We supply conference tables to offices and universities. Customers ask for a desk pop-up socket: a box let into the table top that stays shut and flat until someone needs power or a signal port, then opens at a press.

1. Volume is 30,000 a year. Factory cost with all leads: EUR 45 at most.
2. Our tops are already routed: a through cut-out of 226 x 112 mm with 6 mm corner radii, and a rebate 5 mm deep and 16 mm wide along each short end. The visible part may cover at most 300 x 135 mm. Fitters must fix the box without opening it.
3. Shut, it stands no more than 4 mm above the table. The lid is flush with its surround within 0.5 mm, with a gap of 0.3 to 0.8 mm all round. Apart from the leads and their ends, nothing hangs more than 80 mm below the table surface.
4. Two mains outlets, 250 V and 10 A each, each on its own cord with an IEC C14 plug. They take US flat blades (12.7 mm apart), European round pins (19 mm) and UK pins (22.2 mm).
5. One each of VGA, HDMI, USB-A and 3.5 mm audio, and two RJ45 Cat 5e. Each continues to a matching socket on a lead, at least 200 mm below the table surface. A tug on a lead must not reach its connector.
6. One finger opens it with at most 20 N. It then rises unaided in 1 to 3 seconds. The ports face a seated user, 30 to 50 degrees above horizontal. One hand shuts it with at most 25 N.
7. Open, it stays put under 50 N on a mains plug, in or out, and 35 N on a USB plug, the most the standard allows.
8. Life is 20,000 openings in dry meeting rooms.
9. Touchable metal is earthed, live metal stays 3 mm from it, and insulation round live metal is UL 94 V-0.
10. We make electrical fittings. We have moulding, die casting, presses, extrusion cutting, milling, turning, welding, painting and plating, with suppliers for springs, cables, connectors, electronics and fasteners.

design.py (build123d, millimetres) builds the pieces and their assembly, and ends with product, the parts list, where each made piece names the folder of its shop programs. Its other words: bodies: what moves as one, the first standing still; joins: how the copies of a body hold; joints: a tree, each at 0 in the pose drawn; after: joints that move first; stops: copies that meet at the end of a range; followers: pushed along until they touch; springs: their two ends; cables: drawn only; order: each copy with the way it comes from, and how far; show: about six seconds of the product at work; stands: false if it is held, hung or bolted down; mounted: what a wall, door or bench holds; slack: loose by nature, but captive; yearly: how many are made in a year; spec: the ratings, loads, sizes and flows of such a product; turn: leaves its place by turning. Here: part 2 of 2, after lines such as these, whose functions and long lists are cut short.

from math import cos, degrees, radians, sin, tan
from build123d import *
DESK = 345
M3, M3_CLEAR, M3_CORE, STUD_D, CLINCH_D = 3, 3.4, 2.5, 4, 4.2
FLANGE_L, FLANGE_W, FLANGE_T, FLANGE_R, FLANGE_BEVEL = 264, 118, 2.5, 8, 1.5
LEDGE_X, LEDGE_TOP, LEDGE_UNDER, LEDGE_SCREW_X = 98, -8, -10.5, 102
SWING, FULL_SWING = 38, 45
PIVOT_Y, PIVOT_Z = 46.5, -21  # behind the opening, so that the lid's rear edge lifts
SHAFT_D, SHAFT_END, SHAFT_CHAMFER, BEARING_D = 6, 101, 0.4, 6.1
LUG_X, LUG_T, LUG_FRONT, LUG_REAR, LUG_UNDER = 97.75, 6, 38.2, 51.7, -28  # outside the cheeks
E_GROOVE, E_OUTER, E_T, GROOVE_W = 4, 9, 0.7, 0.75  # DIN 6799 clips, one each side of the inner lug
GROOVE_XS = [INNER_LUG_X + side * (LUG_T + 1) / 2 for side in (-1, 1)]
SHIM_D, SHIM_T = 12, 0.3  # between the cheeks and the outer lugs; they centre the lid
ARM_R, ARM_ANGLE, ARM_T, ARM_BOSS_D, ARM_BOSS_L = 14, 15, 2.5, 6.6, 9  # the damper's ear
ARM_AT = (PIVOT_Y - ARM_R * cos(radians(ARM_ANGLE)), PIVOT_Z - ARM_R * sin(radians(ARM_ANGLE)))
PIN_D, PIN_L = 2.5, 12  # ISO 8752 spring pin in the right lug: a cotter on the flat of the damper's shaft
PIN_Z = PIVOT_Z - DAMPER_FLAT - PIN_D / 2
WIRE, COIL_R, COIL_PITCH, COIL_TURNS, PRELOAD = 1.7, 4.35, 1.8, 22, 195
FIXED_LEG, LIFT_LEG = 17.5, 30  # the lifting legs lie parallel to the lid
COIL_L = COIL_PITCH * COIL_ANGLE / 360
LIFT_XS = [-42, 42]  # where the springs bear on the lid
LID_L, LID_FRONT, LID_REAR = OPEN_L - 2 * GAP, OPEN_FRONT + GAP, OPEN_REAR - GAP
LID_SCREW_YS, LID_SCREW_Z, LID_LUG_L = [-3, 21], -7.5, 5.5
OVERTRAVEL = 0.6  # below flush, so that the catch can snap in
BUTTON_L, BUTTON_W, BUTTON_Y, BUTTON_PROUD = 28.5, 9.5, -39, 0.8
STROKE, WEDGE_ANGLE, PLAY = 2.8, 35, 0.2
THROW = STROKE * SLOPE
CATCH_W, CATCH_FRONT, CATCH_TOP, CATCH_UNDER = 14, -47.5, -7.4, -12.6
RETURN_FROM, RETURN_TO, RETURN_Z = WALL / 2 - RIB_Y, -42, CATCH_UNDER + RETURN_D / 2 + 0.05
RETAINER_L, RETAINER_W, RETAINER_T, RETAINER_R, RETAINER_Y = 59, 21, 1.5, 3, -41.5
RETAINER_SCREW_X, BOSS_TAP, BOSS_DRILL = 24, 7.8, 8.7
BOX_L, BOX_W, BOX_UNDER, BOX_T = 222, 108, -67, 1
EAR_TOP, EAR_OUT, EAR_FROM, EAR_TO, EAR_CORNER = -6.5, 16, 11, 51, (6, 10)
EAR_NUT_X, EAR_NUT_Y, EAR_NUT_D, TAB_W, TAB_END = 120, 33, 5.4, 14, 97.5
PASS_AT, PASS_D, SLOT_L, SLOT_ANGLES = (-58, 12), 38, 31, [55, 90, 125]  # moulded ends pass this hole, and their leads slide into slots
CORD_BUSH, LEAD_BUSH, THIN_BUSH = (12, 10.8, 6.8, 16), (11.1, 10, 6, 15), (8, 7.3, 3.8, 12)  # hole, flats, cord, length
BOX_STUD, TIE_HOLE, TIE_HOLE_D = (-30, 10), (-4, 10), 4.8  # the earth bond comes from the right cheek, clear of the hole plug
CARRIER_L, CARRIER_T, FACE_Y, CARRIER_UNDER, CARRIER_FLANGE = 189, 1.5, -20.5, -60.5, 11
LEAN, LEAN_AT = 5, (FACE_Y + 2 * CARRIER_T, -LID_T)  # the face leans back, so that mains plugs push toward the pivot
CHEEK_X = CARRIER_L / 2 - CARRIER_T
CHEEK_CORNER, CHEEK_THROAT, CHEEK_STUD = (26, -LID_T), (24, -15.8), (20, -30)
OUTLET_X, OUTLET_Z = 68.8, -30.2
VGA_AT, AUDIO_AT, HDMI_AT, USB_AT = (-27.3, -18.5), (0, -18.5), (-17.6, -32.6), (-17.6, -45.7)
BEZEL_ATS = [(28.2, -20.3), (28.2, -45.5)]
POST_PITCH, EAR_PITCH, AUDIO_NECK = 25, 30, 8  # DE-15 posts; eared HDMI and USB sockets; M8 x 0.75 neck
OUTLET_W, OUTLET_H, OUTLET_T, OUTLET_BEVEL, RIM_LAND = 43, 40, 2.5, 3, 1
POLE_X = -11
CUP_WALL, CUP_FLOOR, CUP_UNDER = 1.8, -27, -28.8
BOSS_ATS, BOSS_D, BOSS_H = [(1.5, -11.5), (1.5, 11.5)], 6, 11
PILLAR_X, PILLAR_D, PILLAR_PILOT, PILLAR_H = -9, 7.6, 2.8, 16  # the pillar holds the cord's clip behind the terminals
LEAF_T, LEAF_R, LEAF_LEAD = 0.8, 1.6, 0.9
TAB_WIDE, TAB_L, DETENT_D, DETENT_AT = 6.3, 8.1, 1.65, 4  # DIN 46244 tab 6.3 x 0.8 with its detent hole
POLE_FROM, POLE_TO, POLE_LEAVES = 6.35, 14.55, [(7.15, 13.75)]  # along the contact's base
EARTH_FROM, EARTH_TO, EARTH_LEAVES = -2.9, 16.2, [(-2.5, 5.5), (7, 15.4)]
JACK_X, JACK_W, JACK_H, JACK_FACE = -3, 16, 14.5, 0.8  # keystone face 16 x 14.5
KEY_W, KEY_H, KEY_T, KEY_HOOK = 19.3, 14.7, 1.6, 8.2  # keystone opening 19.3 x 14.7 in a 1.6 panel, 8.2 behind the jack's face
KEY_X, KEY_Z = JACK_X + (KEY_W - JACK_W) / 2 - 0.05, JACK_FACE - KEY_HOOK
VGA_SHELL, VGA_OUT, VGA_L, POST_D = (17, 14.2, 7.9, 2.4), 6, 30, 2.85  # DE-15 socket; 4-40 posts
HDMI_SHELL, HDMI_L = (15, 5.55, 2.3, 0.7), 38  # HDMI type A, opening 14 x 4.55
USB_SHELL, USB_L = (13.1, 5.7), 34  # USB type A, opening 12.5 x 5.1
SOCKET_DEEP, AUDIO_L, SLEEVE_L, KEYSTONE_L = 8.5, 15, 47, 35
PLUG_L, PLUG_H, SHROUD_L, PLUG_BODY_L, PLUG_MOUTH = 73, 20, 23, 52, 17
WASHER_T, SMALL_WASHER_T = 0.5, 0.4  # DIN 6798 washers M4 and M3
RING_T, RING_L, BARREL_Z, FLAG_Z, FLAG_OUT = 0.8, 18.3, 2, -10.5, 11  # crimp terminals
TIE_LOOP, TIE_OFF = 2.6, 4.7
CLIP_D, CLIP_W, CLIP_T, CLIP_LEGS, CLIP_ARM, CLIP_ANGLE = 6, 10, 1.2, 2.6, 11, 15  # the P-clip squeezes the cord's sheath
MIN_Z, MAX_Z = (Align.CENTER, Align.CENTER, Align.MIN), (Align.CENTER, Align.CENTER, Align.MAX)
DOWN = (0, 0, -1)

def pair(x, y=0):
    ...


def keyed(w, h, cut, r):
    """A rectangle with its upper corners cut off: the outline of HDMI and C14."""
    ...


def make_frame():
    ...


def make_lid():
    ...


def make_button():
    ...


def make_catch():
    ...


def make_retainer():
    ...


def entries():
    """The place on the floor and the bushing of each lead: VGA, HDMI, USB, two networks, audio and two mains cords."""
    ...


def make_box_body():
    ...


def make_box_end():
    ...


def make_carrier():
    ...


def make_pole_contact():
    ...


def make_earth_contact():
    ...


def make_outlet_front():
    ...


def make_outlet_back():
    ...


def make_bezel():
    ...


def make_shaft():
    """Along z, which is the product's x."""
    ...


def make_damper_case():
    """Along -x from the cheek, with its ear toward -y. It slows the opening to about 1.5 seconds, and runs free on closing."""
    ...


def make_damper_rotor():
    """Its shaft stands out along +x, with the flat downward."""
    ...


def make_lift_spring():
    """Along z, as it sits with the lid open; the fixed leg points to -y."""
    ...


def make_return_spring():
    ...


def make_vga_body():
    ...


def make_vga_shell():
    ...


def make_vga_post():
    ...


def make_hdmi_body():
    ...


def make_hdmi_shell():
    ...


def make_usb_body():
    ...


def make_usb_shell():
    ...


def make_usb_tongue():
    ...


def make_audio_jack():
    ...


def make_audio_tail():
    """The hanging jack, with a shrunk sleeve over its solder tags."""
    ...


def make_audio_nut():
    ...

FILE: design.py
def make_keystone():
    """With its face on z = 0; its fixed lug and the plug's latch lie toward -x, its own latch toward +x."""
    side, latch, hook = JACK_W / 2, KEY_W - JACK_W / 2 - 0.1, 0.05 - KEY_HOOK
    with BuildPart() as jack:
        Box(JACK_W, JACK_H, 13, align=MAX_Z)
        with Locations((-1, 0, -13)):  # the punch-down block under its cap
            Box(20, 17.5, KEYSTONE_L - 13, align=MAX_Z)
        with Locations(*[(-7, y, -18 - 4 * k) for y in (-8.75, 8.75) for k in range(4)]):
            Box(3, 3, 1.3, mode=Mode.SUBTRACT)
        with Locations((1, -8.75, -24), (1, 8.75, -24)):
            Box(6, 0.6, 16, mode=Mode.SUBTRACT)
        with BuildSketch(Plane.XZ):
            Polygon((-side, hook), (-side, hook + 2.5), (-side - 1.2, hook + 0.6), (-side - 1.2, hook), align=None)
            Polygon((9, -24), (latch, -21), (latch, hook), (latch + 1, hook), (latch - 0.4, hook + 3),
                    (latch - 1.1, hook + 3), (latch - 1.1, -20), (9, -20), align=None)
        extrude(amount=6.5, both=True)
        with BuildSketch():  # RJ45, for a plug 11.7 wide
            with Locations((0.9, 0)):
                Rectangle(6.9, 11.9)
            with Locations((-3.2, 0)):
                Rectangle(1.6, 6.3)
            with Locations((-4.5, 0)):
                Rectangle(1.6, 4.1)
        extrude(amount=14, both=True, mode=Mode.SUBTRACT)
    return jack.part

def make_keystone_contacts():
    with BuildPart() as wires:
        for k in range(8):
            with BuildSketch(Plane.XZ.offset((k - 3.5) * 1.02)):
                Polygon((4.35, -1.5), (3.9, -1.5), (-0.5, -11), (0, -11), (4.35, -2.2), align=None)
            extrude(amount=0.23, both=True)
    return wires.part


def make_mains_plug():
    """IEC 60320 C14, with its mouth on z = 0."""
    with BuildPart() as plug:
        extrude(keyed(29, PLUG_H, 5, 2), -SHROUD_L)
        for z, w, h in ((-SHROUD_L, 25, 17), (-43, 23, 16), (-PLUG_BODY_L, 14, 13)):
            with BuildSketch(Plane.XY.offset(z)):
                RectangleRounded(w, h, 4)
        loft(ruled=True)
        with Locations(*[(0, side * 8.3, z) for side in (-1, 1) for z in (-38, -41)]):
            Box(11, 1.4, 1.2, mode=Mode.SUBTRACT)
        with Locations((0, -8.4, -31), (0, 8.4, -31)):
            Box(11, 1.2, 8, mode=Mode.SUBTRACT)
        with Locations((0, 0, -PLUG_BODY_L)):  # ribbed bend relief
            Cone(4, 5, PLUG_L - PLUG_BODY_L, align=MAX_Z)
        for k in range(5):
            with Locations((0, 0, -PLUG_BODY_L - 2.5 - 4.25 * k)):
                Cylinder(6.3 - 0.3 * k, 3)
        extrude(keyed(24.5, 16.5, 4.2, 1), -PLUG_MOUTH, mode=Mode.SUBTRACT)
    return plug.part


def make_mains_pins():
    with BuildPart() as pins:
        for x, y, length in ((-7, -2, 12), (7, -2, 12), (0, 2, 15)):
            with Locations((x, y, -PLUG_MOUTH)):
                Box(2, 4, length, align=MIN_Z)
    return pins.part


# ---- Standard parts

def pan_screw(d, length, head, high):
    with BuildPart() as screw:
        Cylinder(head / 2, high, align=MIN_Z)
        fillet(screw.edges().sort_by(Axis.Z)[-1], high / 2)
        with Locations(Pos(0, 0, high), Location((0, 0, high), (0, 0, 90))):
            Box(d, d / 4, high * 1.2, mode=Mode.SUBTRACT)
        Cylinder(d / 2, length, align=MAX_Z)
    return screw.part


def ring(outer, bore, high):
    with BuildPart() as part:
        Cylinder(outer / 2, high, align=MIN_Z)
        Hole(bore / 2)
    return part.part


def make_stud():
    with BuildPart() as stud:
        Cylinder(STUD_D / 2, 8, align=MIN_Z)
        chamfer(stud.edges().sort_by(Axis.Z)[-1], 0.45)
    return stud.part


def hex_nut(d, flats, high):
    with BuildPart() as nut:
        with BuildSketch():
            RegularPolygon(flats / 2, 6, major_radius=False)
        extrude(amount=high)
        Hole(d / 2)
    return nut.part


def clinch_nut(d, shank, body, high):
    with BuildPart() as nut:
        Cylinder(body / 2, high, align=MIN_Z)
        Cylinder(shank / 2, 0.9, align=MAX_Z)
        Hole(d / 2)
    return nut.part


def make_e_clip():
    with BuildPart() as clip:
        add(ring(E_OUTER, E_GROOVE, E_T))
        Box(E_OUTER, 3.4, 2 * E_T, align=(Align.MIN, Align.CENTER, Align.CENTER), mode=Mode.SUBTRACT)
    return clip.part


def make_spring_pin():
    with BuildPart() as pin:
        Cylinder(PIN_D / 2, PIN_L, align=MAX_Z)
        chamfer(pin.edges().filter_by(GeomType.CIRCLE), 0.25)
        Hole(PIN_D / 2 - 0.5)
        Box(0.3, PIN_D, PIN_L, align=(Align.CENTER, Align.MAX, Align.MAX), mode=Mode.SUBTRACT)
    return pin.part


def make_ring_lug():
    with BuildPart() as lug:
        add(ring(8.5, 4.3, RING_T))
        with Locations((5.6, 0)):
            Box(5.6, 2.8, RING_T, align=MIN_Z)
        with BuildSketch(Plane.YZ.offset(7.8)):
            with Locations((0, BARREL_Z)):
                Circle(2.45)
        extrude(amount=RING_L - 7.8)
    return lug.part


def make_receptacle():
    """A flag terminal: the tab enters at z = 0, and the wire leaves toward +y."""
    with BuildPart() as body:
        Box(4.2, 9, 2.7 - FLAG_Z, align=MAX_Z)
        fillet(body.edges().filter_by(Axis.Z), 1)
        with Locations(Location((0, 0, FLAG_Z), (-90, 0, 0))):
            Cylinder(2.6, FLAG_OUT, align=MIN_Z)
        Box(LEAF_T - 0.04, TAB_WIDE + 0.1, TAB_L, align=MAX_Z, mode=Mode.SUBTRACT)
    return body.part


def make_cord_clip():
    """Its screw on the origin, its legs up from z = 0; the cord runs along x, on the +y side."""
    outer = CLIP_D / 2 + CLIP_T
    with BuildPart() as clip:
        with BuildSketch(Plane.YZ):
            with Locations((-CLIP_W / 2, 0)):
                Rectangle(CLIP_W / 2 + CLIP_ARM, CLIP_LEGS, align=(Align.MIN, Align.MIN))
            with Locations((CLIP_ARM, CLIP_LEGS - outer)):
                Circle(outer)
                Circle(CLIP_D / 2, mode=Mode.SUBTRACT)
            with Locations((-CLIP_W / 2, CLIP_T)):
                Rectangle(CLIP_W / 2 + CLIP_ARM, CLIP_LEGS - 2 * CLIP_T, align=(Align.MIN, Align.MIN), mode=Mode.SUBTRACT)
        extrude(amount=CLIP_W / 2, both=True)
        fillet(clip.edges().filter_by(Axis.Z).group_by(Axis.Y)[0], 4)
        Hole(2.2)
    return clip.part


def make_hole_plug():
    """Its head seats under the floor, on z = 0."""
    with BuildPart() as plug:
        Cylinder(PASS_D / 2 - 0.05, BOX_T + 0.1, align=MIN_Z)
        with Locations((0, 0, BOX_T + 0.1)):
            Cone(PASS_D / 2 + 0.5, PASS_D / 2 - 0.5, 4.4, align=MIN_Z)
        Hole(PASS_D / 2 - 1.4)
        with PolarLocations(PASS_D / 2, 8):  # between its fingers
            Box(6, 3, 6, align=MIN_Z, mode=Mode.SUBTRACT)
        Cylinder(PASS_D / 2 + 2.5, 1.5, align=MAX_Z)
    return plug.part


def make_push_tie():
    """Its arrowhead snaps through the floor, whose underside is on z = 0; the wire runs along y."""
    with BuildPart() as tie:
        with Locations((0, 0, -0.1)):
            Cone(1.5, TIE_HOLE_D / 2 + 0.6, 4, align=MAX_Z)
            Cylinder(TIE_HOLE_D / 2 - 0.1, BOX_T + 0.1, align=MIN_Z)
        Box(1.4, 10, 10, mode=Mode.SUBTRACT)  # between its barbs
        with Locations((0, 0, BOX_T)):
            Box(7, 5, 2, align=MIN_Z)
        with BuildSketch(Plane.XZ):
            with Locations((0, TIE_OFF)):
                Circle(TIE_LOOP / 2 + 1)
                Circle(TIE_LOOP / 2, mode=Mode.SUBTRACT)
        extrude(amount=1.25, both=True)
    return tie.part


def bushing(hole, flats, cord, length):
    """Its head seats under the floor, on z = 0."""
    head = 0.4 * length
    with BuildPart() as part:
        Cylinder(hole / 2 - 0.1, BOX_T + 0.1, align=MIN_Z)
        with Locations((0, 0, BOX_T + 0.1)):
            Cone(hole / 2 + 0.5, hole / 2 - 0.9, length - head - BOX_T - 0.1, align=MIN_Z)
        Box(20, flats - 0.2, 30, mode=Mode.INTERSECT)
        Box(20, 1, 10, align=MIN_Z, mode=Mode.SUBTRACT)  # between its halves
        with BuildSketch():
            Circle(hole / 2 + 1.5)
            Rectangle(20, flats + 2.4, mode=Mode.INTERSECT)
        extrude(amount=-head)
        Hole(cord / 2)
    return part.part


# ---- Places

FIXED = Pos(0, 0, DESK)
PIVOT = FIXED * Pos(0, PIVOT_Y, PIVOT_Z)
OPEN = PIVOT * Rot(-SWING, 0, 0) * Pos(0, -PIVOT_Y, -PIVOT_Z)
PANEL = OPEN * Pos(0, *LEAN_AT) * Rot(LEAN, 0, 0) * Pos(0, *LEAN_AT).inverse()
FLOOR = FIXED * Pos(0, 0, BOX_UNDER)
SHAFT = PIVOT * Plane.YZ.location
TOP = Rot(180, 0, 0)


def on_face(at, out=0):
    return PANEL * Pos(at[0], FACE_Y - out, at[1]) * Rot(90, 0, 0)


def on_cheek(side, y, z):
    """On a cheek's outer face, with +z outward."""
    return OPEN * Pos(side * CARRIER_L / 2, y, z) * Rot(0, side * 90, 0)

OUTLETS = [on_face((-OUTLET_X, OUTLET_Z)), on_face((OUTLET_X, OUTLET_Z)) * Rot(0, 0, 180)]
POLES = [p * Pos(POLE_X, 0, CUP_FLOOR) * Rot(0, 0, a) for p in OUTLETS for a in (90, -90)]
EARTHS = [p * Pos(0, 0, CUP_FLOOR) for p in OUTLETS]
TABS = [p * Pos(end + LEAF_R + LEAF_T / 2, 0, CUP_UNDER - CUP_FLOOR) * Rot(0, 0, a)
        for places, end in ((POLES, POLE_TO), (EARTHS, EARTH_TO)) for p, a in zip(places, (180, 0, 180, 0))]
PILLARS = [p * Pos(PILLAR_X, 0, CUP_UNDER - PILLAR_H) * TOP for p in OUTLETS]
CLIPS = [p * Pos(0, 0, CLIP_LEGS) * TOP * Rot(0, 0, a) for p, a in zip(PILLARS, (180 + CLIP_ANGLE, -CLIP_ANGLE))]
ENTRIES = [(FLOOR * place, size) for place, size in entries()]
STUDS = [on_cheek(-1, *CHEEK_STUD) * TOP * Rot(0, 0, 180), on_cheek(1, *CHEEK_STUD) * TOP, FLOOR * Pos(*BOX_STUD)]
WASHERS = [p * Pos(0, 0, t) for p, t in zip(STUDS, (CARRIER_T, CARRIER_T, BOX_T))]
LUGS = [p * Pos(0, 0, WASHER_T) for p in WASHERS]
SPRINGS = [PIVOT * Plane((x - COIL_L, 0, 0), (0, -1, 0), (1, 0, 0)).location for x in LIFT_XS]
# Each lead's socket in the carrier, and its twin that hangs below
VGAS = [on_face(VGA_AT, -CARRIER_T), FIXED * Location((21, -35, -273), (176, 19, 18))]
HDMIS = [on_face(HDMI_AT, -CARRIER_T), FIXED * Location((-23, -8, -259), (174, 15, -2))]
USBS = [on_face(USB_AT, -CARRIER_T), FIXED * Location((-22, -28, -325), (169, 13, 21))]
AUDIOS = [on_face(AUDIO_AT, -CARRIER_T), FIXED * Location((44, -22, -306), (175, -17, 22))]
KEYSTONES = [*[on_face((x + JACK_X, z), JACK_FACE) for x, z in BEZEL_ATS],
             FIXED * Location((24, 3, -244), (167, -16, 46)), FIXED * Location((31, -22, -255), (174, -15, 46))]
PLUGS = [Location((-17, -142, PLUG_H / 2), (90, 10, 180)), Location((65, -127, PLUG_H / 2), (90, -35, 0))]

if __name__ == "__main__":
    m3, short_m3, m2 = pan_screw(3, 8, 5.6, 2.4), pan_screw(3, 6, 5.6, 2.4), pan_screw(2, 6, 4, 1.6)
    tapper, clip_screw = pan_screw(2.9, 25, 5.5, 2.4), pan_screw(3.5, 9.5, 6.6, 2.9)
    box_end, lift_spring, e_clip, stud, nut, lug = make_box_end(), make_lift_spring(), make_e_clip(), make_stud(), hex_nut(STUD_D, 7, 3.2), make_ring_lug()
    front, back, pole, earth, bezel = make_outlet_front(), make_outlet_back(), make_pole_contact(), make_earth_contact(), make_bezel()
    vga, vga_shell, post, hdmi, hdmi_shell = make_vga_body(), make_vga_shell(), make_vga_post(), make_hdmi_body(), make_hdmi_shell()
    usb, usb_shell, tongue = make_usb_body(), make_usb_shell(), make_usb_tongue()
    keystone, wires, plug, pins = make_keystone(), make_keystone_contacts(), make_mains_plug(), make_mains_pins()
    washer, small_washer, receptacle, cord_clip = ring(8, 4.3, WASHER_T), ring(6, 3.2, SMALL_WASHER_T), make_receptacle(), make_cord_clip()
    frame_nut, ear_nut = clinch_nut(M3, CLINCH_D, 6.3, 1.5), clinch_nut(4, EAR_NUT_D, 7.9, 2)
    cord_bush, lead_bush, thin_bush = bushing(*CORD_BUSH), bushing(*LEAD_BUSH), bushing(*THIN_BUSH)
    shim = ring(SHIM_D, BEARING_D, SHIM_T)
    assembly = Compound(children=[
        FIXED * make_frame(),  # Frame-1
        FIXED * make_box_body(),  # Box body-1
        *[FIXED * Rot(0, 0, a) * box_end for a in (180, 0)],  # Box end
        FIXED * Pos(0, BUTTON_Y) * make_button(),  # Button-1
        FIXED * make_catch(),  # Catch-1
        FIXED * Pos(0, RETURN_FROM, RETURN_Z) * Rot(-90, 0, 0) * make_return_spring(),  # Return spring-1
        FIXED * Pos(0, RETAINER_Y, CATCH_UNDER - RETAINER_T) * make_retainer(),  # Retainer-1
        *[FIXED * Pos(x, y, CATCH_UNDER - RETAINER_T) * TOP * m3 for x, y in pair(RETAINER_SCREW_X, RETAINER_Y)],  # Retainer screw
        *[FIXED * Pos(x, y, LEDGE_TOP + SMALL_WASHER_T) * short_m3 for x, y in pair(LEDGE_SCREW_X)],  # Frame screw
        *[FIXED * Pos(x, y, LEDGE_TOP) * small_washer for x, y in pair(LEDGE_SCREW_X)],  # Frame washer
        *[FIXED * Pos(x, y, LEDGE_UNDER - BOX_T) * TOP * frame_nut for x, y in pair(LEDGE_SCREW_X)],  # Clinch nut
        *[FIXED * Pos(x, y, EAR_TOP) * ear_nut for x, _ in pair(EAR_NUT_X) for y in (-EAR_NUT_Y, EAR_NUT_Y)],  # Ear nut
        OPEN * make_lid(),  # Lid-1
        PANEL * make_carrier(),  # Carrier-1
        *[on_cheek(side, y, LID_SCREW_Z) * short_m3 for side in (-1, 1) for y in LID_SCREW_YS],  # Lid screw
        SHAFT * make_shaft(),  # Shaft-1
        *[SHAFT * Pos(0, 0, x - E_T / 2) * Rot(0, 0, 90) * e_clip for x in GROOVE_XS],  # Shaft clip
        *[on_cheek(side, PIVOT_Y, PIVOT_Z) * shim for side in (-1, 1)],  # Shim
        OPEN * Pos(CHEEK_X, PIVOT_Y, PIVOT_Z) * Rot(ARM_ANGLE, 0, 0) * make_damper_case(),  # Damper case-1
        PIVOT * Pos(CHEEK_X, 0, 0) * make_damper_rotor(),  # Damper rotor-1
        on_cheek(1, *ARM_AT) * m3,  # Damper screw-1
        FIXED * Pos(LUG_X, LUG_REAR - 0.4, PIN_Z) * Rot(-90, 0, 0) * make_spring_pin(),  # Shaft pin-1
        *[p * lift_spring for p in SPRINGS],  # Lift spring
        *[p * front for p in OUTLETS],  # Outlet front
        *[p * back for p in OUTLETS],  # Outlet back
        *[p * pole for p in POLES],  # Pole contact
        *[p * earth for p in EARTHS],  # Earth contact
        *[p * Pos(x, y, CUP_UNDER) * TOP * tapper for p in OUTLETS for x, y in BOSS_ATS],  # Outlet screw
        *[p * receptacle for p in TABS],  # Push-on terminal
        *[p * cord_clip for p in CLIPS],  # Cord clip
        *[p * Pos(0, 0, CLIP_LEGS) * clip_screw for p in PILLARS],  # Clip screw
        *[on_face(at) * bezel for at in BEZEL_ATS],  # Network bezel
        *[p * keystone for p in KEYSTONES],  # Keystone jack
        *[p * wires for p in KEYSTONES],  # Keystone contacts
        *[p * vga for p in VGAS],  # VGA socket
        *[p * vga_shell for p in VGAS],  # VGA shell
        *[p * Pos(x, y, z) * post for p, z in zip(VGAS, (CARRIER_T, 0)) for x, y in pair(POST_PITCH / 2)],  # VGA post
        *[p * hdmi for p in HDMIS],  # HDMI socket
        *[p * hdmi_shell for p in HDMIS],  # HDMI shell
        *[p * usb for p in USBS],  # USB socket
        *[p * usb_shell for p in USBS],  # USB shell
        *[p * tongue for p in USBS],  # USB tongue
        *[on_face(at) * Pos(x, y) * m2 for at in (HDMI_AT, USB_AT) for x, y in pair(EAR_PITCH / 2)],  # Socket screw
        AUDIOS[0] * make_audio_jack(),  # Audio jack-1
        AUDIOS[1] * make_audio_tail(),  # Audio tail-1
        on_face(AUDIO_AT) * make_audio_nut(),  # Audio nut-1
        *[p * plug for p in PLUGS],  # Mains plug
        *[p * pins for p in PLUGS],  # Mains plug pins
        *[p * stud for p in STUDS],  # Earth stud
        *[p * washer for p in WASHERS],  # Toothed washer
        *[p * lug for p in LUGS],  # Earth ring terminal
        *[p * Pos(0, 0, RING_T) * nut for p in LUGS],  # Earth nut
        FLOOR * Pos(*TIE_HOLE) * Rot(0, 0, 90) * make_push_tie(),  # Wire tie-1
        *[p * cord_bush for p, size in ENTRIES if size == CORD_BUSH],  # Strain relief bushing
        *[p * lead_bush for p, size in ENTRIES if size == LEAD_BUSH],  # Lead bushing
        *[p * thin_bush for p, size in ENTRIES if size == THIN_BUSH],  # Thin lead bushing
        FLOOR * Pos(PASS_AT) * make_hole_plug(),  # Hole plug-1
    ])


# ---- Wiring

def exit_of(body, place, depth):
    """Where a cable leaves a connector, and which way."""
    point = (place * Pos(0, 0, -depth)).position
    return [body, point, (point - place.position).normalized()]


def cable(d, finish, first, way, last, on_lid=0):
    """From one connector through the points of way, given from the frame's top, into another. The first on_lid of them swing."""
    points = [first[1], *[Vector(p) + (0, 0, DESK) for p in way], last[1]]
    between = [["lid" if k < on_lid else "frame", p, ((p - a).normalized() + (b - p).normalized()).normalized()]
               for k, (a, p, b) in enumerate(zip(points, points[1:], points[2:]))]
    return {"d": d, "finish": finish, "through": [first, *between, [last[0], last[1], -last[2]]]}


def through_floor(n):
    """Straight through a lead's bushing."""
    place, (*_, length) = ENTRIES[n]
    return [(place * Pos(0, 0, z - DESK)).position for z in (0.6 * length, BOX_T / 2, -0.4 * length)]


def on_panel(side, *points):
    return [(PANEL * Pos(side * x, y, z)).position - (0, 0, DESK) for x, y, z in points]


def signal_lead(n, tail, d, places, depths, loop, hang):
    return cable(d, "black rubber", exit_of("lid", places[0], depths[0]), loop + through_floor(n) + hang, exit_of(tail, places[1], depths[1]), on_lid=1)


# From clip to bushing the left cord is 69 long; the right is 90, and passes between the network leads. Neither bends tighter than R20
CORD_LOOPS = [[(-40, 27.5, -26.5), (-28, 24, -36)], [(37, 29.5, -17), (8.5, 24.5, -41.5)]]
CORD_HANGS = [[(-30, 21, -90), (-50, 16, -104), (-58, 7, -126), (-60, -6, -157), (-64, -30, -212), (-60, -45, -254), (-45, -54, -308)],
              [(8.5, 22, -90), (27, 21, -98), (66, 21, -98), (87, 21, -117), (98, 3, -170), (109, -22, -238), (119, -36, -298), (119, -46, -326)]]
TERMINALS = [exit_of("lid", p * Pos(0, 0, FLAG_Z) * Rot(90, 0, 0), FLAG_OUT) for p in TABS]
RINGS = [exit_of(body, p * Pos(0, 0, BARREL_Z) * Rot(0, -90, 0), RING_L) for body, p in zip(("lid", "lid", "frame"), LUGS)]
CABLES = [  # shut or open, no signal lead bends tighter than R15; the network leads, 78 and 86 from jack to bushing, keep R22
    signal_lead(0, "VGA tail", 6.2, VGAS, (VGA_L, VGA_L), [(-28.5, 34, -8.5), (-32, 38, -25), (-37, 38, -41)], [(-31, 24, -116), (-14, 2, -166), (1, -21, -216)]),
    signal_lead(1, "HDMI tail", 5.7, HDMIS, (HDMI_L, HDMI_L), [(-22, 37, -22), (-36, 46.5, -30.5), (-51.5, 45.5, -40.5)], [(-49, 40, -128), (-47, 29, -166), (-40, 12, -199)]),
    signal_lead(2, "USB tail", 4.2, USBS, (USB_L, USB_L), [(-26.5, 28.5, -30), (-46.5, 37.5, -31.5), (-67, 37.5, -40)],
                [(-67, 37, -97), (-55, 33, -121), (-56, 18, -177), (-46, -2, -227), (-37, -19, -262)]),
    signal_lead(3, "network tail 1", 5.6, KEYSTONES[::2], (KEYSTONE_L, KEYSTONE_L), [(27.5, 35.5, -13), (39.5, 40.5, -27.5), (56, 44, -40.5)], [(60, 26, -117), (52, 16, -153), (38, 8, -181)]),
    signal_lead(4, "network tail 2", 5.6, KEYSTONES[1::2], (KEYSTONE_L, KEYSTONE_L), [(32, 28, -28), (51, 38, -30.5), (70.5, 38.5, -39)], [(75, 26, -117), (66, 8, -163), (52, -6, -199)]),
    signal_lead(5, "audio tail", 3.8, AUDIOS, (AUDIO_L, AUDIO_L + SLEEVE_L), [(4, 26, -2), (15, 36.5, -19), (26, 41, -38)],
                [(41, 46, -92), (70, 44, -104), (84, 36, -123), (85, 17, -168), (74, -4, -211)]),
    cable(2.4, "green yellow plastic", RINGS[1], [(85, -1, -41), (63, -5, -57), (28, 3, -62), (*TIE_HOLE, BOX_UNDER + TIE_OFF)], RINGS[2], on_lid=1),
]
for k, side in enumerate((-1, 1)):
    # A cord of 3 x 1 mm2 keeps its sheath up to its clip on the outlet, so that no core flexes at a terminal. Earth goes on to
    # the cheek and the box. The lid is earthed through its four screws, the frame through its two; their seats are left bare.
    bore = CLIPS[k] * Pos(0, CLIP_ARM, CLIP_LEGS - CLIP_T - CLIP_D / 2) * Rot(0, side * 90, 0)
    cores, mouth = exit_of("lid", bore, CLIP_W / 2 + 3), exit_of("lid", bore, -CLIP_W / 2)
    sheath = [*cores[:2], -cores[2]]
    upper, lower = TERMINALS[2 * k:2 * k + 2][::-side]
    to_upper = on_panel(side, (86, 25, -40.5), (81, 20.5, -37.5), (67, 18, -34), (58, 18, -24), (61, 19, -15.5))
    to_lower = on_panel(side, (87, 23.5, -43), (81, 17.5, -40.5), (66, 16, -37.5), (58.5, 17, -41), (61.5, 18.5, -46.5))
    (neutral, to_neutral), (live, to_live) = ((upper, to_upper), (lower, to_lower))[::-side]
    to_earth = on_panel(side, (87, 27, -48), (81, 24, -53), (66, 22.5, -52), (56, 22, -50), (51.5, 20, -46))
    CABLES += [
        cable(6.8, "black rubber", sheath, [mouth[1] - (0, 0, DESK), *CORD_LOOPS[k], *through_floor(6 + k), *CORD_HANGS[k]], exit_of("frame", PLUGS[k], PLUG_L), on_lid=1 + k),
        cable(2.4, "brown plastic", cores, to_live, live, on_lid=5),
        cable(2.4, "blue plastic", cores, to_neutral, neutral, on_lid=5),
        cable(2.4, "green yellow plastic", cores, to_earth, TERMINALS[4 + k], on_lid=5),
        cable(2.4, "green yellow plastic", TERMINALS[4 + k], on_panel(side, (55, 18, -52), (72, 17, -57), (86, 16, -58)), RINGS[k], on_lid=3),
    ]


# ---- Product

def made(folder, material, finish, **more):
    return {"folder": folder, "material": material, "finish": finish, **more}


def bought(name, material, finish, grams, **more):
    return {"bought": name, "material": material, "finish": finish, "grams": grams, **more}


def thread(male, d, pitch, z0, z1, places=((0, 0),)):
    return [{"male": male, "d": d, "pitch": pitch, "from": [x, y, z0], "to": [x, y, z1]} for x, y in places]


def copies(name, *numbers):
    return [f"{name}-{n}" for n in numbers]


def put(names, way, travel=40):
    return {"put": names, "from": way, "travel": travel}


def axis_of(place):
    return (place * Pos(0, 0, 1)).position - place.position


VGA_LEAD, HDMI_LEAD = "VGA socket DE-15, overmoulded on its lead", "eared HDMI type A socket, overmoulded on its lead"
USB_LEAD, AUDIO_LEAD = "eared USB type A socket, overmoulded on its lead", "3.5 mm stereo jack socket on its lead"
KEYSTONE, MAINS_CORD = "RJ45 Cat 5e keystone jack", "mains cord 3 x 1 mm2 with moulded IEC C14 plug, 10 A 250 V"
DAMPER = "sealed one-way rotary damper, 1 N m over 110 degrees, case 12 x 28 with an ear tapped M3, 6 mm D shaft"
UNITS = [["VGA socket", "VGA shell"], ["HDMI socket", "HDMI shell"], ["USB socket", "USB shell", "USB tongue"]]
BUSHINGS = [*copies("Strain relief bushing", 1, 2), *copies("Lead bushing", 1, 2, 3, 4), *copies("Thin lead bushing", 1, 2)]
OUT, NORMAL = axis_of(on_face((0, 0))), axis_of(OPEN)
UP, LEFT, RIGHT = (0, 0, 1), (-1, 0, 0), (1, 0, 0)
WIDE = SWING - FULL_SWING  # on the stop tabs
SHUT = SWING + degrees(OVERTRAVEL / (PIVOT_Y - LID_FRONT))  # on the pads
ROCKS = [{"at": (on_face(at) * Pos(KEY_X - KEY_W / 2, 0, KEY_Z - KEY_T)).position, "axis": axis_of(PANEL), "angle": 20}
         for at in BEZEL_ATS]  # a keystone is hooked in by its lug, and rocked until its latch snaps
TAILS = {  # the far ends of the signal leads dangle on their cables
    "VGA tail": (["VGA socket-2", "VGA shell-2", *copies("VGA post", 3, 4)], CABLES[0]),
    "HDMI tail": (["HDMI socket-2", "HDMI shell-2"], CABLES[1]),
    "USB tail": (["USB socket-2", "USB shell-2", "USB tongue-2"], CABLES[2]),
    "network tail 1": (["Keystone jack-3", "Keystone contacts-3"], CABLES[3]),
    "network tail 2": (["Keystone jack-4", "Keystone contacts-4"], CABLES[4]),
    "audio tail": (["Audio tail-1"], CABLES[5]),
}


def earth_point(n, way):
    return [put([f"Earth stud-{n}"], -Vector(way), 12),
            *[put([f"{name}-{n}"], way, 12) for name in ("Toothed washer", "Earth ring terminal", "Earth nut")]]


product = {
    "name": "Pop-up desk socket box",
    "yearly": 30000,
    "pieces": {
        "Frame": made("frame", "zinc", "silver paint"),
        "Lid": made("lid", "zinc", "silver paint"),
        "Button": made("button", "POM", "black plastic"),
        "Catch": made("catch", "zinc", "zinc"),
        "Return spring": made("return_spring", "stainless steel 304", "stainless steel"),
        "Retainer": made("retainer", "steel DC01", "zinc steel"),
        "Box body": made("box_body", "steel DC01", "black paint"),
        "Box end": made("box_end", "steel DC01", "black paint"),
        "Carrier": made("carrier", "steel DC01", "black paint"),  # with the earth warning printed above each outlet
        "Shaft": made("shaft", "free-cutting steel 11SMnPb30", "zinc steel"),
        "Lift spring": made("lift_spring", "spring steel", "blackened steel"),
        "Outlet front": made("outlet_front", "PC V0", "black plastic"),
        "Outlet back": made("outlet_back", "PC V0", "black plastic"),
        "Pole contact": made("pole_contact", "phosphor bronze", "phosphor bronze"),
        "Earth contact": made("earth_contact", "phosphor bronze", "phosphor bronze"),
        "Network bezel": made("bezel", "ABS V0", "black plastic"),
        "Retainer screw": {"bought": "ISO7045 M3x8"},  # with a locking patch
        "Frame screw": {"bought": "ISO7045 M3x6"},
        "Frame washer": bought("toothed lock washer DIN 6798 M3", "spring steel", "zinc steel", 0.06),
        "Clinch nut": {"bought": "CLINCH M3"},
        "Ear nut": {"bought": "CLINCH M4"},
        "Lid screw": {"bought": "ISO7045 M3x6", "finish": "blackened steel"},  # with a locking patch
        "Socket screw": {"bought": "ISO7045 M2x6", "finish": "blackened steel"},
        "Outlet screw": {"bought": "TAPPING 2.9x25"},
        "Clip screw": {"bought": "TAPPING 3.5x9.5"},
        "Damper screw": {"bought": "ISO7045 M3x8"},  # with a locking patch

        "Shaft pin": bought("slotted spring pin ISO 8752 2.5 x 12, heavy duty, 4.38 kN", "spring steel", "oiled spring steel", 0.27, flexible=True),
        "Shaft clip": {"bought": "DIN6799 4"},
        "Shim": bought("shim ring DIN 988 6 x 12 x 0.3", "spring steel", "oiled spring steel", 0.2),
        "Damper case": bought(DAMPER, "zinc", "zinc", 14, threads=[{"male": False, "d": M3, "pitch": 0.5, "from": [0, -ARM_R, 0], "to": [-ARM_BOSS_L, -ARM_R, 0]}]),
        "Damper rotor": bought(DAMPER, "steel", "zinc steel", 6),

        "Earth stud": {"bought": "STUD M4x8"},
        "Earth nut": {"bought": "ISO4032 M4"},
        "Toothed washer": bought("toothed lock washer DIN 6798 M4", "spring steel", "zinc steel", 0.2),
        # Each crimp takes two cores of 1 mm2, or one doubled back
        "Earth ring terminal": bought("insulated earth ring terminal for an M4 stud, 1.5-2.5 mm2", "copper, tinned", "tin", 0.8),
        "Push-on terminal": bought("insulated push-on flag terminal, spring clip that latches in a 6.3 x 0.8 tab, 1.5-2.5 mm2, 15 A", "brass, tinned", "blue plastic", 1.3),
        "Keystone jack": bought(KEYSTONE, "PC", "white plastic", 8),
        "Keystone contacts": bought(KEYSTONE, "phosphor bronze", "gold", 0.2),
        "VGA socket": bought(VGA_LEAD, "PVC", "black plastic", 18, threads=thread(False, POST_D, 0.635, 0, -13, pair(POST_PITCH / 2))),
        "VGA shell": bought(VGA_LEAD, "steel", "nickel", 1),
        "VGA post": bought("D-sub jack post 4-40", "brass", "nickel", 0.9, threads=thread(True, POST_D, 0.635, 0, -6)),
        "HDMI socket": bought(HDMI_LEAD, "PVC", "black plastic", 15, threads=thread(False, 2, 0.4, 0, -6, pair(EAR_PITCH / 2))),
        "HDMI shell": bought(HDMI_LEAD, "steel", "nickel", 1.4),
        "USB socket": bought(USB_LEAD, "PVC", "black plastic", 11, threads=thread(False, 2, 0.4, 0, -6, pair(EAR_PITCH / 2))),
        "USB shell": bought(USB_LEAD, "steel", "nickel", 0.7),
        "USB tongue": bought(USB_LEAD, "PBT", "white plastic", 0.2),
        "Audio jack": bought(AUDIO_LEAD, "PA6", "black plastic", 4, threads=thread(True, AUDIO_NECK, 0.75, 0, 4)),
        "Audio tail": bought(AUDIO_LEAD, "PA6", "black plastic", 5),
        "Audio nut": bought("slotted ring nut M8 x 0.75", "brass", "nickel", 0.6, threads=thread(False, AUDIO_NECK, 0.75, 0, 2)),
        "Mains plug": bought(MAINS_CORD, "PVC", "black plastic", 45),
        "Mains plug pins": bought(MAINS_CORD, "brass", "nickel", 2.6),
        "Cord clip": bought("nylon P-clip 6 mm, 10 wide, M4, black", "pa6", "black plastic", 0.65, flexible=True),
        "Hole plug": bought("nylon hole plug 38 mm, flat head 43, for 1 mm sheet", "pa6", "black plastic", 3.4),
        "Wire tie": bought("push-mount cable tie 2.5 x 100 for a 4.8 mm hole, nylon, 80 N", "pa66", "black plastic", 0.3, flexible=True),
        "Strain relief bushing": bought("snap-in strain relief bushing for 1 mm sheet and a 6.8 mm cord", "pa6", "black plastic", 1.4),
        "Lead bushing": bought("snap-in strain relief bushing for 1 mm sheet and a lead of 5.6 to 6.4 mm, 100 N", "pa6", "black plastic", 1.17),
        "Thin lead bushing": bought("snap-in strain relief bushing for 1 mm sheet and a lead of 3.4 to 4.2 mm, 60 N", "pa6", "black plastic", 0.54),
    },
    "bodies": {
        "frame": ["Frame-1"],
        "lid": ["Lid-1", "Carrier-1", "Audio jack-1", "Audio nut-1", "Damper case-1", "Damper screw-1",
                *[f"{name}-1" for unit in UNITS for name in unit], *copies("Push-on terminal", *range(1, 7)),
                *[c for name in ("Lid screw", "Pole contact", "Outlet screw", "Socket screw") for c in copies(name, 1, 2, 3, 4)],
                *[c for name in ("Cord clip", "Clip screw", "Outlet front", "Outlet back", "Earth contact", "Network bezel", "Keystone jack", "Keystone contacts",
                                 "VGA post", "Earth stud", "Toothed washer", "Earth ring terminal", "Earth nut") for c in copies(name, 1, 2)]],
        "button": ["Button-1"],
        "catch": ["Catch-1"],
        **{body: names for body, (names, _) in TAILS.items()},
    },
    "joins": [
        *[[c, "Box body-1", "weld"] for c in copies("Box end", 1, 2)],  # spot welds through the laps
        *[[c, "Carrier-1", "press"] for c in copies("Earth stud", 1, 2)], ["Earth stud-3", "Box body-1", "press"],
        *[[c, "Box body-1", "snap"] for c in [*BUSHINGS, "Hole plug-1", "Wire tie-1"]],
        *[[c, f"Box end-{n}", "press"] for n in (1, 2) for c in (f"Clinch nut-{n}", *copies("Ear nut", 2 * n - 1, 2 * n))],
        ["Shaft pin-1", "Frame-1", "press"],
        *[[f"Network bezel-{n}", "Carrier-1", "snap"] for n in (1, 2)],
        *[[f"Keystone jack-{n}", f"Network bezel-{n}", "snap"] for n in (1, 2)],
        *[[f"Push-on terminal-{n}", c, "clamp"] for n, c in enumerate(copies("Pole contact", 1, 2, 3, 4) + copies("Earth contact", 1, 2), 1)],
    ],
    "joints": [
        {"name": "lid", "type": "hinge", "on": "frame", "moves": "lid", "at": PIVOT.position, "axis": RIGHT, "range": [WIDE, SHUT], "after": {"button": STROKE}},
        {"name": "button", "type": "slide", "on": "frame", "moves": "button", "at": [0, BUTTON_Y, DESK], "axis": DOWN, "range": [0, STROKE]},
        {"name": "catch", "type": "slide", "on": "frame", "moves": "catch", "at": [0, BUTTON_Y, DESK + RETURN_Z], "axis": [0, -1, 0], "range": [0, THROW + PLAY]},
        *[{"name": body, "type": "ball", "on": "frame", "moves": body, "at": lead["through"][-1][1], "axis": lead["through"][-1][2], "slack": True}
          for body, (_, lead) in TAILS.items()],
    ],
    "stops": [
        {"joint": "lid", "at": WIDE, "between": ["Carrier-1", "Frame-1"]},
        {"joint": "lid", "at": SHUT, "between": ["Lid-1", "Frame-1"]},
        {"joint": "button", "at": 0, "between": ["Button-1", "Frame-1"]},
        {"joint": "button", "at": STROKE, "between": ["Button-1", "Retainer-1"]},
    ],
    "followers": [{"joint": "catch", "between": ["Catch-1", "Button-1", "Lid-1"], "toward": -1}],
    "springs": [
        {"copy": "Return spring-1", "from": ["frame", [0, RETURN_FROM, DESK + RETURN_Z]], "to": ["catch", [0, RETURN_TO, DESK + RETURN_Z]]},
        *[{"copy": f"Lift spring-{n}", "from": ["frame", (PIVOT * Pos(x - COIL_L, -COIL_R, FIXED_LEG)).position],
           "to": ["lid", (PIVOT * Rot(-SWING, 0, 0) * Pos(x, -LIFT_LEG, COIL_R)).position]} for n, x in enumerate(LIFT_XS, 1)],
    ],
    "cables": CABLES,
    "order": [
        *[{"group": f"end {n}", "steps": [{"put": [f"Box end-{n}"]}, put([f"Clinch nut-{n}"], DOWN, 70), put(copies("Ear nut", 2 * n - 1, 2 * n), UP, 12)]} for n in (1, 2)],
        # Until it goes on, the box lies beside the work, with the leads sliding in its bare holes and the long earth bond on its stud.
        # Mains cords are threaded before they are crimped; network and audio leads before their far ends are wired.
        {"group": "box", "steps": [{"put": ["Box body-1"]}, put(["@end 1"], UP, 70), put(["@end 2"], UP, 70), *earth_point(3, UP), put(["Wire tie-1"], UP, 12)]},
        *[{"group": f"outlet {n}", "steps": [
            {"put": [f"Outlet back-{n}"]}, put([*copies("Pole contact", 2 * n - 1, 2 * n), f"Earth contact-{n}"], OUT)]} for n in (1, 2)],
        {"group": "panel", "steps": [
            {"put": ["Carrier-1"]}, *earth_point(1, RIGHT), *earth_point(2, LEFT),
            *[{"put": [f"@outlet {n}"], "path": [-OUT * 4, Vector(way) * 8, -OUT * 70]} for n, way in ((1, RIGHT), (2, LEFT))],
            put(copies("Outlet front", 1, 2), OUT), put(copies("Outlet screw", 1, 2, 3, 4), -OUT), put(copies("Push-on terminal", *range(1, 7)), -OUT),
            put(copies("Cord clip", 1, 2), -OUT), put(copies("Clip screw", 1, 2), -OUT),
            put(copies("Network bezel", 1, 2), OUT),
            *[{**put([f"Keystone jack-{n}", f"Keystone contacts-{n}"], -OUT), "turn": rock} for n, rock in enumerate(ROCKS, 1)],
            *[put([f"{name}-1" for name in unit], -OUT) for unit in UNITS], put(["Audio jack-1"], -OUT),
            put([*copies("VGA post", 1, 2), *copies("Socket screw", 1, 2, 3, 4), "Audio nut-1"], OUT)]},
        {"put": ["Frame-1"]}, put(["Button-1"], DOWN), put(["Catch-1"], DOWN), put(["Return spring-1"], DOWN),
        put(["Retainer-1"], DOWN), put(copies("Retainer screw", 1, 2), DOWN),
        {"put": ["@panel"], "turn": {"at": PIVOT.position, "axis": RIGHT, "angle": SWING}, "from": DOWN, "travel": 70},
        put(["Shim-2"], DOWN, 30),
        # The damper slides in with its ear hanging, past the cord's clip, and is then turned up to its screw
        {"put": ["Damper case-1", "Damper rotor-1"], "turn": {"at": PIVOT.position, "axis": RIGHT, "angle": 90}, "path": [[-8.5, 0, 0], [0, 0, -60]]},
        put(["Damper screw-1"], RIGHT, 12), put(["Shaft pin-1"], (0, 1, 0), 20),
        put(["Lid-1"], NORMAL), put(copies("Lid screw", 1, 2), LEFT, 12), put(copies("Lid screw", 3, 4), RIGHT, 12),
        # The springs go in slack; once the shaft is in, each fixed leg is wound up onto its hook. They are drawn wound
        put(copies("Lift spring", 1, 2), DOWN, 60), put(["Shim-1"], DOWN, 30), put(["Shaft-1"], LEFT, 180), put(copies("Shaft clip", 1, 2), DOWN, 20),
        put(["@box"], DOWN, 80), put(copies("Frame washer", 1, 2), UP, 20), put(copies("Frame screw", 1, 2), UP, 20),  # with the lid on its stops
        put(BUSHINGS, DOWN, 20), put(["Hole plug-1"], DOWN, 20),  # each bushing closes on a mark on its lead, which sets the loop
        # The far ends are on their leads from the start, and hang below once the box is on; they are listed last
        *[put([f"{name}-2" for name in unit], axis_of(p[1])) for unit, p in zip(UNITS, (VGAS, HDMIS, USBS))],
        put(copies("VGA post", 3, 4), axis_of(VGAS[1]), 10), put(["Audio tail-1"], axis_of(AUDIOS[1])),
        *[put([f"Keystone jack-{n}", f"Keystone contacts-{n}"], way) for n, way in ((3, (0, 1, 0)), (4, (0, -1, 1)))],
        *[put([f"Mains plug-{n}", f"Mains plug pins-{n}"], axis_of(p)) for n, p in enumerate(PLUGS, 1)],
    ],
    "show": [
        {"move": {"lid": SWING}, "seconds": 1.6}, {"move": {"lid": SWING}, "seconds": 0.7}, {"move": {"button": STROKE}, "seconds": 0.5},
        {"move": {"lid": SWING - 6}, "seconds": 0.4}, {"move": {"lid": WIDE, "button": 0}, "seconds": 1.3}, {"move": {"lid": WIDE}, "seconds": 1.2},
    ],
    "stands": False,
    "mounted": copies("Box end", 1, 2),  # by their ears; the flange also lies on the desk
    "spec": {
        "size": [FLANGE_L, None, None], "volts": 250, "watts": 2500,  # on each cord
        "work": [{"drive": "button", "by": "finger", "out": "catch", "travel": round(THROW, 1)}],
        "loads": [{"on": f"Outlet front-{n}", "newtons": 50, "way": way, "at": (p * Pos(0, 0, OUTLET_T)).position}  # a plug pushed in, and pulled out
                  for n, p, way in zip((1, 2), OUTLETS, (-OUT, OUT))]
                 + [{"on": "USB socket-1", "newtons": 35, "way": -OUT, "at": USBS[0].position}],  # the most that a USB plug may take
    },
}
